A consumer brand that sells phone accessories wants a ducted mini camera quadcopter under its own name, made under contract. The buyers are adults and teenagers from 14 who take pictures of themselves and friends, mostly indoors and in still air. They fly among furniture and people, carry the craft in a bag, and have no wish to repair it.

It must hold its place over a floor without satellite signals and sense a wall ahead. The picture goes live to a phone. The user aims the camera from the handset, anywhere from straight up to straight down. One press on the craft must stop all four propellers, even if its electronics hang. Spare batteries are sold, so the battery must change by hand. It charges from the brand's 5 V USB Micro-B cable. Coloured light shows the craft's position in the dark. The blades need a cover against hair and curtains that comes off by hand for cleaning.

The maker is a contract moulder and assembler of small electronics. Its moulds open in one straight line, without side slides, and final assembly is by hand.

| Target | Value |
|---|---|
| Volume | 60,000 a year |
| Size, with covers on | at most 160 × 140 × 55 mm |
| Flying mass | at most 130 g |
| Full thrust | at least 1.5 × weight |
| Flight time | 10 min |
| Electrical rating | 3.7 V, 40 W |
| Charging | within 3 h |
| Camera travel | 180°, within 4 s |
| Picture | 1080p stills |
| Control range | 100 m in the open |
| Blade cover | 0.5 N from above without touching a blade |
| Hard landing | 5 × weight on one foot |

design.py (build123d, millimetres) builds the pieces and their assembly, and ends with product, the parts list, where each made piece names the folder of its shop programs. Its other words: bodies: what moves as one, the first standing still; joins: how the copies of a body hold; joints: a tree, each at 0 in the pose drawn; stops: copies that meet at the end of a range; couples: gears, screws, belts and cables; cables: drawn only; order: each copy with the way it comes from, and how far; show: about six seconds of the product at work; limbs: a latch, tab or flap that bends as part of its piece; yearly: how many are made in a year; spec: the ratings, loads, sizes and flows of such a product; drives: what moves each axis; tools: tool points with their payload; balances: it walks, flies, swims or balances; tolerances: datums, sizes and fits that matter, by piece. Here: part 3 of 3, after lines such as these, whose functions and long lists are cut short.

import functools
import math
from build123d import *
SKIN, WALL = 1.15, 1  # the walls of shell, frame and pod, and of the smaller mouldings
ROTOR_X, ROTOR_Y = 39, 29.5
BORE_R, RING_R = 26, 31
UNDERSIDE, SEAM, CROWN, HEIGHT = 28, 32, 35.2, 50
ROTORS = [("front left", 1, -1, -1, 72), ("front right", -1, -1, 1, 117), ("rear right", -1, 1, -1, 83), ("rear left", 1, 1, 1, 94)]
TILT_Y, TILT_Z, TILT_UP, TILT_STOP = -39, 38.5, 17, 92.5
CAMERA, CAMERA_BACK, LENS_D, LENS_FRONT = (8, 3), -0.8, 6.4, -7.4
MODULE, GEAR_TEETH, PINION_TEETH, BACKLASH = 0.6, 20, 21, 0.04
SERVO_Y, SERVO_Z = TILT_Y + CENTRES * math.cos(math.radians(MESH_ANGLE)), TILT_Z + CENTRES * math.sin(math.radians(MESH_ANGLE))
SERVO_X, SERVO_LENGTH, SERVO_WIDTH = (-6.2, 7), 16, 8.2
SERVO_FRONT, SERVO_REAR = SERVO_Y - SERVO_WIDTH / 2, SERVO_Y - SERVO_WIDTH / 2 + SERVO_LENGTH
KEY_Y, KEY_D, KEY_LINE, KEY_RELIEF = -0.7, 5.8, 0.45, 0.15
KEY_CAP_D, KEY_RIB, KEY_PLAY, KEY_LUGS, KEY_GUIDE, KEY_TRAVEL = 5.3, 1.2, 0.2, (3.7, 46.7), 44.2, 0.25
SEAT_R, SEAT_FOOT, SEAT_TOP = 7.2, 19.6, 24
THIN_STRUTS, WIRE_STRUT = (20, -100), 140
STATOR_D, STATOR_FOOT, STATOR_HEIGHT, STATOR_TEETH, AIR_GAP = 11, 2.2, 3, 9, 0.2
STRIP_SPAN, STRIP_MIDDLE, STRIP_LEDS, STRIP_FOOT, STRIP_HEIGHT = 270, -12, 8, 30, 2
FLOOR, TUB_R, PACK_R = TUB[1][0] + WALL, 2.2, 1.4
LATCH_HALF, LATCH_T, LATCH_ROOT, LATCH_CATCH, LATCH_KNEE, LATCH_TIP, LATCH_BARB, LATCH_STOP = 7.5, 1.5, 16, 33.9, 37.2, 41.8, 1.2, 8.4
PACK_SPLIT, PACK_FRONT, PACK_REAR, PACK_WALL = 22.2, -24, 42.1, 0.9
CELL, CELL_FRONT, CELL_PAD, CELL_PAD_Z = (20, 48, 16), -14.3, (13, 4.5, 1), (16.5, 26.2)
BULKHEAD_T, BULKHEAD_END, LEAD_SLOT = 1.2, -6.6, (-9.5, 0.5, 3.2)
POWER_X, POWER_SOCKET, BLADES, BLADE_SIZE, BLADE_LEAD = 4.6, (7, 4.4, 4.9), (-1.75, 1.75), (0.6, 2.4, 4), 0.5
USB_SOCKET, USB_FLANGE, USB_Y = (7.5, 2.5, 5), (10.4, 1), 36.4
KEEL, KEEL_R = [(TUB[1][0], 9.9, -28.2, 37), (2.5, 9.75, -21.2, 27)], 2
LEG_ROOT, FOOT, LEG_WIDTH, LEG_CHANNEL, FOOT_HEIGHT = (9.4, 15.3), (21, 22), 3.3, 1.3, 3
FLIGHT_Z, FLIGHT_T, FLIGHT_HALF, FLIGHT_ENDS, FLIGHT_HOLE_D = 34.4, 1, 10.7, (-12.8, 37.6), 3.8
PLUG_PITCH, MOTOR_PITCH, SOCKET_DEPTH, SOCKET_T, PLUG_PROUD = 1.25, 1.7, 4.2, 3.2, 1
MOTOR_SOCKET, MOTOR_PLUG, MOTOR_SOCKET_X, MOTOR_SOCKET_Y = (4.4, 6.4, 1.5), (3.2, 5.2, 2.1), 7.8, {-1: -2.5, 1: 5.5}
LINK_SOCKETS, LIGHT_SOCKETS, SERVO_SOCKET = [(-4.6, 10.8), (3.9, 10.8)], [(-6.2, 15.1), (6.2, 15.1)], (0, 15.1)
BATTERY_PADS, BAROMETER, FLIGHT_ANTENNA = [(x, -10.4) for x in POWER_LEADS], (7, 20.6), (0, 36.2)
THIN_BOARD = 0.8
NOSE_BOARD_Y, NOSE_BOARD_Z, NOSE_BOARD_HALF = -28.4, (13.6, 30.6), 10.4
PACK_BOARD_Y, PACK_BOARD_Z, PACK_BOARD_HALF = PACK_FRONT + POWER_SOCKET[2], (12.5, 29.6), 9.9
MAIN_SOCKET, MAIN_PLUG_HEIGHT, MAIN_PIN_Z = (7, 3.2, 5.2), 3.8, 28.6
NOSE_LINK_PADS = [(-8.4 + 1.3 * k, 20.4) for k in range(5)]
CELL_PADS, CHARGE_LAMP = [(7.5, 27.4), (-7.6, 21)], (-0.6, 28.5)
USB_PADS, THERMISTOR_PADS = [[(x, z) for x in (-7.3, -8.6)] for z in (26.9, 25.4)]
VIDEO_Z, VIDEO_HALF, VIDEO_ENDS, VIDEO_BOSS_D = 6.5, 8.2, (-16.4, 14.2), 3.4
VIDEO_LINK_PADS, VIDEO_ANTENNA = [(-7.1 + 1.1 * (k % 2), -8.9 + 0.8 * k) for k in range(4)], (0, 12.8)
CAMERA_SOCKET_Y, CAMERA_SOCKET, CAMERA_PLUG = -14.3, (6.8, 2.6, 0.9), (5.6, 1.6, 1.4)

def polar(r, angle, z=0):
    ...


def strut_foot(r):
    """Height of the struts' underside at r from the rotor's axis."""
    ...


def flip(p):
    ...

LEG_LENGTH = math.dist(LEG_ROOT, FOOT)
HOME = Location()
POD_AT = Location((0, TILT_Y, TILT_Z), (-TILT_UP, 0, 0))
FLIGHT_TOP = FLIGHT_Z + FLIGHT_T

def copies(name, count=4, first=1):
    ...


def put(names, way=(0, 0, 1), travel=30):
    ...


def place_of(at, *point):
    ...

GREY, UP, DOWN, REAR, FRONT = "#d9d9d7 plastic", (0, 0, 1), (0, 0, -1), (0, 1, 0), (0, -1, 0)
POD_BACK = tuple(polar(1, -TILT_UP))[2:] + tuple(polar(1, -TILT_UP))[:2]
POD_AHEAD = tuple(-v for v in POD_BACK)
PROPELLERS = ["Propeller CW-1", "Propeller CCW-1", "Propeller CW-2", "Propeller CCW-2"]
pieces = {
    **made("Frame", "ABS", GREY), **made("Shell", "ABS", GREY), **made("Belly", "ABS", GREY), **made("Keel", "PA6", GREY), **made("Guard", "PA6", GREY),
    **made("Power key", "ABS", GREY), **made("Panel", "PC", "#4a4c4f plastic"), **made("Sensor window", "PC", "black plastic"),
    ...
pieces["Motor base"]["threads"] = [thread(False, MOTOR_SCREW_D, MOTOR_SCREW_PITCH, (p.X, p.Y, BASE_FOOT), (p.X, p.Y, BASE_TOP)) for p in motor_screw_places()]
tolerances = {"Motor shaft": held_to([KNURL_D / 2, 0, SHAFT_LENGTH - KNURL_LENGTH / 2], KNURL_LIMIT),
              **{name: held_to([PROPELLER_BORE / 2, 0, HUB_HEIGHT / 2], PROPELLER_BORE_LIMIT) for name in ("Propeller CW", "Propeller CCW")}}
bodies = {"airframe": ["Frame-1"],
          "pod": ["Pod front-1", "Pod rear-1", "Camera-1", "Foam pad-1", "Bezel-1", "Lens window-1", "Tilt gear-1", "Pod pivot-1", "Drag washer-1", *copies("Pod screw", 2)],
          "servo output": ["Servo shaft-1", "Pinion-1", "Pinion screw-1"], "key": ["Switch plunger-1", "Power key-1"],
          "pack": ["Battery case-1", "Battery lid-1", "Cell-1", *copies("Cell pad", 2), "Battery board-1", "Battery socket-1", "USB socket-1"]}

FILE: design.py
joins = [["Panel-1", "Shell-1", "glue"], ["Sensor window-1", "Belly-1", "glue"], ["Guard-1", "Frame-1", "snap"], ["Guard-2", "Frame-1", "snap"],
         ["Bezel-1", "Pod front-1", "glue"], ["Lens window-1", "Bezel-1", "glue"], ["Foam pad-1", "Camera-1", "glue"], ["Heat sink-1", "Video board-1", "glue"],
         ["Foam pad-2", "Barometer-1", "glue"], ["Flow camera-1", "Video board-1", "solder"], ["Battery plug-1", "Nose board-1", "solder"],
         ["Battery socket-1", "Battery board-1", "solder"], ["Cell-1", "Battery case-1", "glue"], *([name, "Cell-1", "glue"] for name in copies("Cell pad", 2)),
         ["Camera socket-1", "Video board-1", "solder"], ["Main socket-1", "Nose board-1", "solder"], ["Power key-1", "Switch plunger-1", "press"], ["Battery lid-1", "Battery case-1", "weld"]]
SOCKETS = [*copies("Motor socket"), "Socket 3-way-1", "Socket 4-way-1", "Socket 5-way-1", *copies("Socket 2-way", 2)]
PLUGS = [name.replace("Socket", "Plug").replace("socket", "plug") for name in SOCKETS]
joins += [[name, "Flight board-1", "solder"] for name in (*SOCKETS, "Power switch-1", "Barometer-1")]
joins += [[plug, socket, "press"] for plug, socket in (*zip(PLUGS, SOCKETS), ("Main plug-1", "Main socket-1"), ("Camera plug-1", "Camera socket-1"))]
joints, drives, motor_steps = [], [], []
for k, (name, side, end, hand, blade) in enumerate(ROTORS, 1):
    outers, inners = copies("Bearing outer ring", 2, 2 * k - 1), copies("Bearing inner ring", 2, 2 * k - 1)
    bell_k, hub_k, shaft_k, shim_k, clip_k, magnet_k, base_k, core_k = (
        f"{piece}-{k}" for piece in ("Bell", "Bell hub", "Motor shaft", "Shaft shim", "Shaft clip", "Magnet ring", "Motor base", "Stator core"))
    bodies[f"{name} rotor"] = [bell_k, hub_k, magnet_k, shaft_k, shim_k, clip_k, *inners, PROPELLERS[k - 1]]
    # The shaft is a slide fit in the bearings' inner rings, and floats by END_PLAY between hub and clip, so that nothing loads the balls
    joins += [[hub_k, bell_k, "solder"], [shaft_k, hub_k, "press"], [clip_k, shaft_k, "snap"], [PROPELLERS[k - 1], shaft_k, "press"], [magnet_k, bell_k, "glue"], [core_k, base_k, "glue"],
              *([o, base_k, "press"] for o in outers), [f"Light strip-{k}", "Frame-1", "glue"]]
    joints.append({"name": name, "type": "hinge", "on": "airframe", "moves": f"{name} rotor", "at": [side * ROTOR_X, end * ROTOR_Y, SEAT_TOP], "axis": [0, 0, hand]})
    # 0.71 mN m an ampere after 0.3 A idle; 0.19 ohm with bridge and leads, and 31 milliohm in the supply of all four. A rotor lifts its 28 g at 22400 rpm, 1.65 mN m and 2.7 A;
    # from a 3.7 V cell that sags to 3.1 it lifts 51 g at 30200 rpm and 4.6 A; on a full one the throttle ends at 31000 rpm, 4.8 A and 53.6 g: 1.8 and 1.9 times the weight
    drives.append({"joint": name, "by": [core_k, magnet_k], "rated": 0.0022, "peak": 0.0032, "speed": 186000, "brake": False})
    motor_steps += [
        {"group": f"bell {k}", "steps": [put(bell_k), put(hub_k, UP, 5), put(magnet_k, DOWN, 10), put(shaft_k, UP, 15)]},
        {"group": f"motor {k}", "steps": [put(base_k), put([outers[0], inners[0]], DOWN, 6), put([outers[1], inners[1]], UP, 6),
                                          put([core_k, f"Stator winding-{k}"], UP, 8), put(f"@bell {k}", UP, 16), put(shim_k, DOWN, 5), put(clip_k, polar(1, blade + 180), 5)]},
        put(f"@motor {k}"), put(copies("Motor screw", 3, 3 * k - 2), DOWN, 10)]
# The latch is free of the barb after 3.9 N and 1.8 mm at its lip, and then meets the keel's tail
KEEL_TAIL = KEEL[1][3] + (KEEL[0][3] - KEEL[1][3]) * (LATCH_STOP - KEEL[1][0]) / (KEEL[0][0] - KEEL[1][0])
LATCH_BEND = round(math.degrees(math.atan2(FLOOR - LATCH_T - LATCH_STOP, KEEL_TAIL - LATCH_ROOT)), 1)
# The camera tilts from straight up to straight down; positive looks down. Just past each end its snout meets the brow or the apron
TILT_RANGE = [TILT_UP - TILT_STOP, TILT_UP + TILT_STOP]
joints += [{"name": "tilt", "type": "hinge", "on": "airframe", "moves": "pod", "at": [0, TILT_Y, TILT_Z], "axis": [1, 0, 0], "range": TILT_RANGE},
           {"name": "servo", "type": "hinge", "on": "airframe", "moves": "servo output", "at": [SERVO_X[1], SERVO_Y, SERVO_Z], "axis": [1, 0, 0]},
           {"name": "power key", "type": "slide", "on": "airframe", "moves": "key", "at": [0, KEY_Y, KEY_LUGS[1]], "axis": [0, 0, 1], "range": [-KEY_TRAVEL, 0],
            "holds_by": ["Power switch-1", "Switch plunger-1"]},
           {"name": "battery", "type": "slide", "on": "airframe", "moves": "pack", "at": [0, 0, PACK_SPLIT], "axis": [0, 1, 0], "range": [0, 60], "comes_out": True,
            "after": {"latch": LATCH_BEND}, "holds_by": ["Battery case-1", "Belly-1"]}]
drives.append({"joint": "tilt", "by": ["Servo-1", "Servo shaft-1"], "rated": 0.008, "peak": 0.015, "speed": 60, "brake": False})
stops = [{"joint": "tilt", "at": TILT_RANGE[0], "between": ["Pod front-1", "Shell-1"]}, {"joint": "tilt", "at": TILT_RANGE[1], "between": ["Pod front-1", "Frame-1"]},
         *({"joint": "power key", "at": end, "between": ["Switch plunger-1", "Power switch-1"]} for end in (0, -KEY_TRAVEL)),
         {"joint": "battery", "at": 0, "between": ["Battery case-1", "Belly-1"]}, {"joint": "latch", "at": LATCH_BEND, "between": ["latch", "Keel-1"]}]
latch = {"name": "latch", "of": "Belly-1", "box": [[-LATCH_HALF - 0.3, LATCH_ROOT, FLOOR - 2 * LATCH_T - 0.1], [LATCH_HALF + 0.3, LATCH_TIP + 0.5, FLOOR + 0.1]],
         "at": [0, LATCH_ROOT, FLOOR - LATCH_T / 2], "axis": [-1, 0, 0], "range": [0, LATCH_BEND]}

# All leads are soldered on the bench. The craft stays upright until its shell is screwed on; the camera's lead, which hangs down the belly's duct, is then plugged in from below.
# The cell is soldered to its board before the two are lowered into their case. A pin backs each shaft through its seat while the propeller is pressed on
order = [
    put("Frame-1"), *motor_steps, put(copies("Light strip"), UP, 10),
    {"group": "pod", "steps": [put("Pod front-1"), put("Camera-1", POD_BACK, 12), put("Foam pad-1", POD_BACK, 12), put(["Tilt gear-1", "Pod pivot-1"], POD_BACK, 16),
                               put("Pod rear-1", POD_BACK, 16), put(copies("Pod screw", 2), POD_BACK, 14), put("Bezel-1", POD_AHEAD, 6), put("Lens window-1", POD_AHEAD, 6),
                               put("Drag washer-1", (-1, 0, 0), 4)]},
    put("@pod"),
    {"group": "video board", "steps": [put("Video board-1"), put(["Flow camera-1", "Camera socket-1", "Heat sink-1"], DOWN, 6)]},
    {"group": "nose board", "steps": [put("Nose board-1"), put(["Battery plug-1", "Main socket-1"], REAR, 10)]},
    {"group": "belly", "steps": [put("Belly-1"), put("@video board", DOWN, 10), put(copies("Video screw", 2), DOWN, 8), put("Sensor window-1", FRONT, 5), put("@nose board", UP, 20)]},
    put("@belly", DOWN), put(copies("Belly screw", 2), DOWN, 28),
    {"group": "flight board", "steps": [put("Flight board-1"), put([*SOCKETS, "Barometer-1"], UP, 8), put(["Power switch-1", "Switch plunger-1"], UP, 8),
                                        put("Power key-1", UP, 5), put("Foam pad-2", UP, 5), put(copies("Grommet"), UP, 5)]},
    put("@flight board"), put(copies("Board screw"), UP, 10),
    put(["Main plug-1", *PLUGS[:4]], UP, 8),
    put(["Servo-1", "Servo shaft-1"]), put(copies("Servo screw", 2), UP, 12), put("Pinion-1", (1, 0, 0), 5), put("Pinion screw-1", (1, 0, 0), 6), put(PLUGS[4:], UP, 8),
    {"group": "shell", "steps": [put("Shell-1"), put("Panel-1", UP, 5)]},
    put("@shell"), put([*copies("Belly screw", 2, 3), *copies("Shell screw", 3), *copies("Ring screw")], DOWN, 30),
    put("Camera plug-1", DOWN, 5), put("Keel-1", DOWN, 12), put(copies("Keel screw", 3), DOWN, 10),
    {"group": "cell", "steps": [put("Cell-1"), put(copies("Cell pad", 2), FRONT, 5)]},
    {"group": "battery board", "steps": [put("Battery board-1"), put("Battery socket-1", FRONT, 8)]},
    {"group": "battery", "steps": [put("Battery case-1"), put(["@cell", "@battery board"]), put("USB socket-1"), put("Battery lid-1")]},
    put("@battery", REAR, 80), put(PROPELLERS, UP, 12), put(copies("Guard", 2), UP, 15),
]


def lay(d, *corners, body="airframe", at=HOME):
    """The points of a cable that runs straight between the corners and takes each on a radius of just over three diameters."""
    corners = [(at * Pos(Vector(c))).position for c in corners]
    ways = [(b - a).normalized() for a, b in zip(corners, corners[1:])]
    points = [(corners[0], ways[0])]
    for corner, before, after in zip(corners[1:], ways, ways[1:]):
        lead = 3.2 * d * math.tan(math.radians(before.get_angle(after)) / 2)
        points += [(corner - before * lead, before), (corner + after * lead, after)]
    return [[body, [round(v, 2) for v in p], [round(v, 3) for v in way]] for p, way in (*points, (corners[-1], ways[-1]))]


def cable(d, colour, *corners, body="airframe"):
    return {"d": d, "finish": f"{colour} rubber", "through": lay(d, *corners, body=body)}


def motor_lead(side, end, k):
    """Phase k = -1, 0 or 1: from the winding, inside the wide strut and through the web to its plug."""
    on_strut = lambda r, z: Vector(ROTOR_X, -ROTOR_Y, z) + polar(r, WIRE_STRUT) + polar(0.72 * k, WIRE_STRUT - 90)
    y, z, mouth = MOTOR_PITCH * k - end * MOTOR_SOCKET_Y[end], FLIGHT_TOP + MOTOR_SOCKET[2] + 0.45, MOTOR_SOCKET_X + MOTOR_PLUG[0] / 2
    corners = [on_strut(5.1, SEAT_TOP + STATOR_FOOT - 0.7), on_strut(5.1, strut_foot(5.1) + 0.6), *(on_strut(r, strut_foot(r) + 1.7) for r in (15, RING_R - 1)),
               Vector(14.3 + 0.7 * k, y, SEAM - 0.1), Vector(mouth + 1.7, y, z), Vector(mouth, y, z)]
    return cable(0.7, "red", *[(side * p.X, -end * p.Y, p.Z) for p in corners])


def light_leads(side, k, colour):
    """Pole k = -1 or 1: from the plug to the rear strip, and on from there to the front one."""
    (x, y), z = LIGHT_SOCKETS[1], STRIP_FOOT + STRIP_HEIGHT / 2 + 0.5 * k
    on_ring = lambda r, angle, height: Vector(ROTOR_X, ROTOR_Y, height) + flip(polar(r, STRIP_MIDDLE + STRIP_SPAN / 2 + angle))
    pin, face = x + k * PLUG_PITCH / 2, BORE_R + SKIN + 0.25
    feed = [on_ring(face, -1, z), on_ring(28.9, 7, z + 0.8), on_ring(29.3, 18, SEAM + 1 + 0.25 * k), Vector(8.9 + 0.3 * k, 10.6, 37.2 + 0.3 * k),
            Vector(8.3 + 0.3 * k, 11.2, PLUG_TOP + 1.3), Vector(pin, y, PLUG_TOP + 1.3), Vector(pin, y, PLUG_TOP)]
    start = on_ring(face, -3, z)
    link = [start, Vector(start.X - 1, 0, z), Vector(start.X, -start.Y, z)]
    return [cable(0.4, colour, *[(side * p.X, p.Y, p.Z) for p in corners]) for corners in (feed, link)]


def servo_lead(k, colour):
    (x, y), lane = SERVO_SOCKET, 3.6 + 0.5 * k
    return cable(0.4, colour, (lane, SERVO_REAR, SERVO_Z), (lane, -10, SERVO_Z), (lane, 3, 41.4), (x + 0.1 + 0.5 * k, 7.5, PLUG_TOP + 1.6), (x + PLUG_PITCH * k, y, PLUG_TOP + 1.6),
                 (x + PLUG_PITCH * k, y, PLUG_TOP))


def charge_lead(k, colour):
    """From the USB socket, along an upper edge of the cell, to the battery board."""
    (x, z), lug, rear, lane = USB_PADS[k], 0.6 - 1.2 * k, USB_Y - 2.3 + 0.6 * k, (-8.3 - 0.6 * k, 29.1)
    return cable(0.5, colour, (lug, USB_Y, PACK_SPLIT + 0.6), (lug, rear, PACK_SPLIT + 0.6), (lug, rear, lane[1]), (lane[0], rear, lane[1]),
                 (lane[0], CELL_FRONT - 0.3, lane[1]), (x, PACK_BACK + 1, z), (x, PACK_BACK, z), body="pack")


def cell_leads():
    """Both lie flat on their tabs, and pass the bulkhead's slot one above the other."""
    (plus, minus), face, gap, (near, far, _) = CELL_PADS, CELL_FRONT - 0.7, PACK_BACK + 0.9, LEAD_SLOT
    return [cable(1.4, "red", (near + 1, face, PACK_SPLIT + 0.75), (far - 2, gap, PACK_SPLIT + 0.75), (plus[0], gap, plus[1]), body="pack"),
            cable(1.4, "black", (far - 1, face, PACK_SPLIT - 0.75), (minus[0], gap, minus[1] + 0.4), body="pack")]


def main_lead(k, colour):
    """From the flight board, with a slack bend under the servo, to the plug on the nose board."""
    (x, y), z = BATTERY_PADS[k], FLIGHT_Z - 0.7
    back = NOSE_BACK + MAIN_SOCKET[1]
    return cable(1.4, colour, (x, y, z), (x + 0.6, y - 3.2, z - 0.2), (BLADES[k] - 1.6, back + 4, z - 0.4), (BLADES[k], back, z - 0.4))


def link_core(k, ways, riser, top, socket, *start):
    """Core k of a ribbon: up the duct and through the deck, aft beside the servo and the key's stem, and down into its place in the plug."""
    x, pin = LINK_LANE + 0.44 * (k - (ways - 1) / 2), socket[0] + PLUG_PITCH * (k - (ways - 1) / 2)
    return cable(0.4, ("red", "black", "white", "yellow", "blue")[k], *((x, *p) if len(p) == 2 else p for p in start), (x, riser, top), (x, -11, top),
                 (x + 2.4 + 0.2 * k, 2.6, top + 0.9), (pin, socket[1] - 1.6, top + 0.9), (pin, socket[1], PLUG_TOP + 0.9), (pin, socket[1], PLUG_TOP))


def camera_lead():
    """It leaves the pod beside the pivot and wraps it loosely, which takes up the tilt; it goes down the duct, and swings out in the keel to its plug."""
    d, lane, r, low = 0.7, -9.7, 6.1, VIDEO_Z - CAMERA_SOCKET[2] - 0.4
    riser, mouth = NOSE_BACK + 0.5, CAMERA_SOCKET_Y - CAMERA_PLUG[1] / 2
    round_pivot = lambda body, angle: [body, [lane, round(TILT_Y + polar(r, angle).X, 2), round(TILT_Z + polar(r, angle).Y, 2)], [0, *(round(v, 3) for v in tuple(polar(1, angle - 90))[:2])]]
    return {"d": d, "finish": "black rubber", "through": [
        *lay(d, (-3, CAMERA_BACK, 0), (-3, 0.8, 0), (lane + 0.4, 3.6, 0.2), (lane, 5.2, -0.7), body="pod", at=POD_AT),
        round_pivot("pod", -60), *(round_pivot("airframe", angle) for angle in (-135, -180, -225)),
        *lay(d, (lane, TILT_Y, TILT_Z + r), (lane - 0.1, riser, TILT_Z + r), (lane, riser, 31), (-8.6, riser, 28), (-1.4, riser, 21.6), (-1.4, riser + 0.3, FLOOR),
             (-1.4, -23.7, 8), (-4, -20.6, low + 0.6), (0, -18, low), (0, mouth, low))]}


def video_aerial():
    """A quarter wave in nylon: it leaves the board's rear edge and runs out along the right rear leg, away from cell and board."""
    (x, y), (foot_x, foot_y), floor = LEG_ROOT, FOOT, KEEL[1][0] + WALL
    on_leg = lambda u, z: (-x - (foot_x - x) * u / LEG_LENGTH, y + (foot_y - y) * u / LEG_LENGTH, z)
    return cable(0.5, "black", (*VIDEO_ANTENNA, VIDEO_Z - 0.25), (-4, y + 0.2, floor + 1.8), on_leg(-1.2, floor + 1.2), on_leg(LEG_LENGTH, WALL + 0.6))


PLUG_TOP, RISER_Y, KEEL_LANE, LINK_LANE = FLIGHT_TOP + SOCKET_DEPTH + PLUG_PROUD, -25.8, 9.5, -7.5
NOSE_BACK, PACK_BACK, VIDEO_TOP = NOSE_BOARD_Y + THIN_BOARD, PACK_BOARD_Y + THIN_BOARD, VIDEO_Z + THIN_BOARD

# Rails
#   CELL   cell, 3.7 V, 7.5 A in hover and 20 A at most: 25 A fuse and protection on the battery board, blade plug, nose board. Off, it feeds only the key's latch, 7 uA
#   VBAT   CELL behind the main switch on the nose board: main plug, 20 AWG pair, flight board. Everything else hangs on it
#   +3V3   buck-boost converter on the flight board, 0.3 A, from VBAT down to 2.4 V: controller, gyro, barometer, radio, nose board
#   +3V3, +2V8   buck-boost converter on the video board, 0.55 A, and a regulator behind it, 0.1 A: video chip and both cameras
#   VBUS   USB socket in the battery's tail, 5 V, 0.9 A: two leads to the charger, which fills the pack in about 2.5 hours and stops outside 0 to 45 C
# Loads
#   rotor motors, 4.8 A at most, 3.9 A rms a lead: a controller and a bridge of six 12 A transistors each, 20 milliohm a path, three 26 AWG leads to a 5 A plug; no sensors, no brakes.
#     A controller that finds no back-EMF shuts its bridge, so that a jammed rotor draws nothing
#   tilt servo with its potentiometer, 0.3 A: VBAT and a timer output, three leads to a 3-way plug
#   ring lights, 40 mA each: transistor Q1, two leads a side to a 2-way plug
#   infrared range sensor, 20 mA, with its two serial lines, head light and the key's line: five cores from the nose board to a 5-way plug
#   video board: VBAT and a serial line, four cores to a 4-way plug; the camera by a bundle of 16 micro-coax cores to its plug, the flow camera soldered on.
#     The camera's own encoder gives 1080p stills and a 720p stream of about 12 Mbit/s, which the phone records
#   power key, the stop button, 0.1 mA: soldered on the flight board; each press turns the main switch over, past every controller, and so cuts the drives
#   cell thermistor: two leads to the charger
cables = [
    *(motor_lead(side, end, k) for _, side, end, _, _ in ROTORS for k in (-1, 0, 1)),
    *(lead for side in (1, -1) for k, colour in ((1, "red"), (-1, "black")) for lead in light_leads(side, k, colour)),
    *(servo_lead(k, colour) for k, colour in ((-1, "black"), (0, "red"), (1, "white"))),
    *(lead(k, colour) for lead in (main_lead, charge_lead) for k, colour in enumerate(("red", "black"))),
    *cell_leads(),
    *(cable(0.4, "white", (x, CELL_FRONT, z - 1), (x, PACK_BACK + 1, z), (x, PACK_BACK, z), body="pack") for x, z in THERMISTOR_PADS),
    *(link_core(k, len(NOSE_LINK_PADS), RISER_Y - 0.5, 42.6, LINK_SOCKETS[1], (x, NOSE_BACK, z), (x, RISER_Y - 0.5, z), (x, RISER_Y - 0.5, z + 2), (RISER_Y - 0.5, 26))
      for k, (x, z) in enumerate(NOSE_LINK_PADS)),
    *(link_core(k, len(VIDEO_LINK_PADS), RISER_Y, 41.6, LINK_SOCKETS[0], (x, y, VIDEO_TOP), (x, y, KEEL_LANE), (0.5 * k - 3.8, y - 0.3, KEEL_LANE), (0.5 * k - 3.8, -15, KEEL_LANE),
                (0.44 * k - 6.6, -22, KEEL_LANE), (RISER_Y + 0.7, KEEL_LANE), (RISER_Y - 0.3, FLOOR - 0.8), (RISER_Y, FLOOR + 2)) for k, (x, y) in enumerate(VIDEO_LINK_PADS)),
    camera_lead(),
    # Quarter-wave aerials for 2.4 GHz
    cable(0.5, "black", (*FLIGHT_ANTENNA, FLIGHT_TOP), (*FLIGHT_ANTENNA, 38.4), (2, 18.6, 41.8), (-8, 18.6, 41.2)),
    video_aerial(),
]

spin = lambda turns: {name: 360 * turns for name, *_ in ROTORS}
product = {
    "name": "Ducted mini camera quadcopter", "yearly": 60000, "balances": True,
    "pieces": pieces, "bodies": bodies, "joins": joins, "joints": joints, "drives": drives, "order": order, "cables": cables,
    "couples": [{"follows": "servo", "drive": "tilt", "ratio": -GEAR_TEETH / PINION_TEETH, "between": ["Pinion-1", "Tilt gear-1"]}],
    "stops": stops, "limbs": [latch], "tolerances": tolerances,
    "tools": [{"on": "Camera-1", "at": place_of(POD_AT, 0, LENS_FRONT, 0), "payload_kg": 0}],
    "show": [{"move": {"power key": -KEY_TRAVEL}, "seconds": 0.2}, {"light": True, "seconds": 0.2}, {"move": {**spin(2), "power key": 0}, "seconds": 1, "steady": True},
             {"move": {**spin(7), "tilt": TILT_UP + 90}, "seconds": 1.5, "steady": True},
             {"move": {**spin(14), "tilt": TILT_UP - 70}, "seconds": 2, "steady": True},
             {"move": {**spin(17), "tilt": 0}, "seconds": 1, "steady": True}],
    "spec": {"size": [140, 120, HEIGHT], "grams": 106, "volts": 3.7, "watts": 40, "run_hours": 0.17},
}
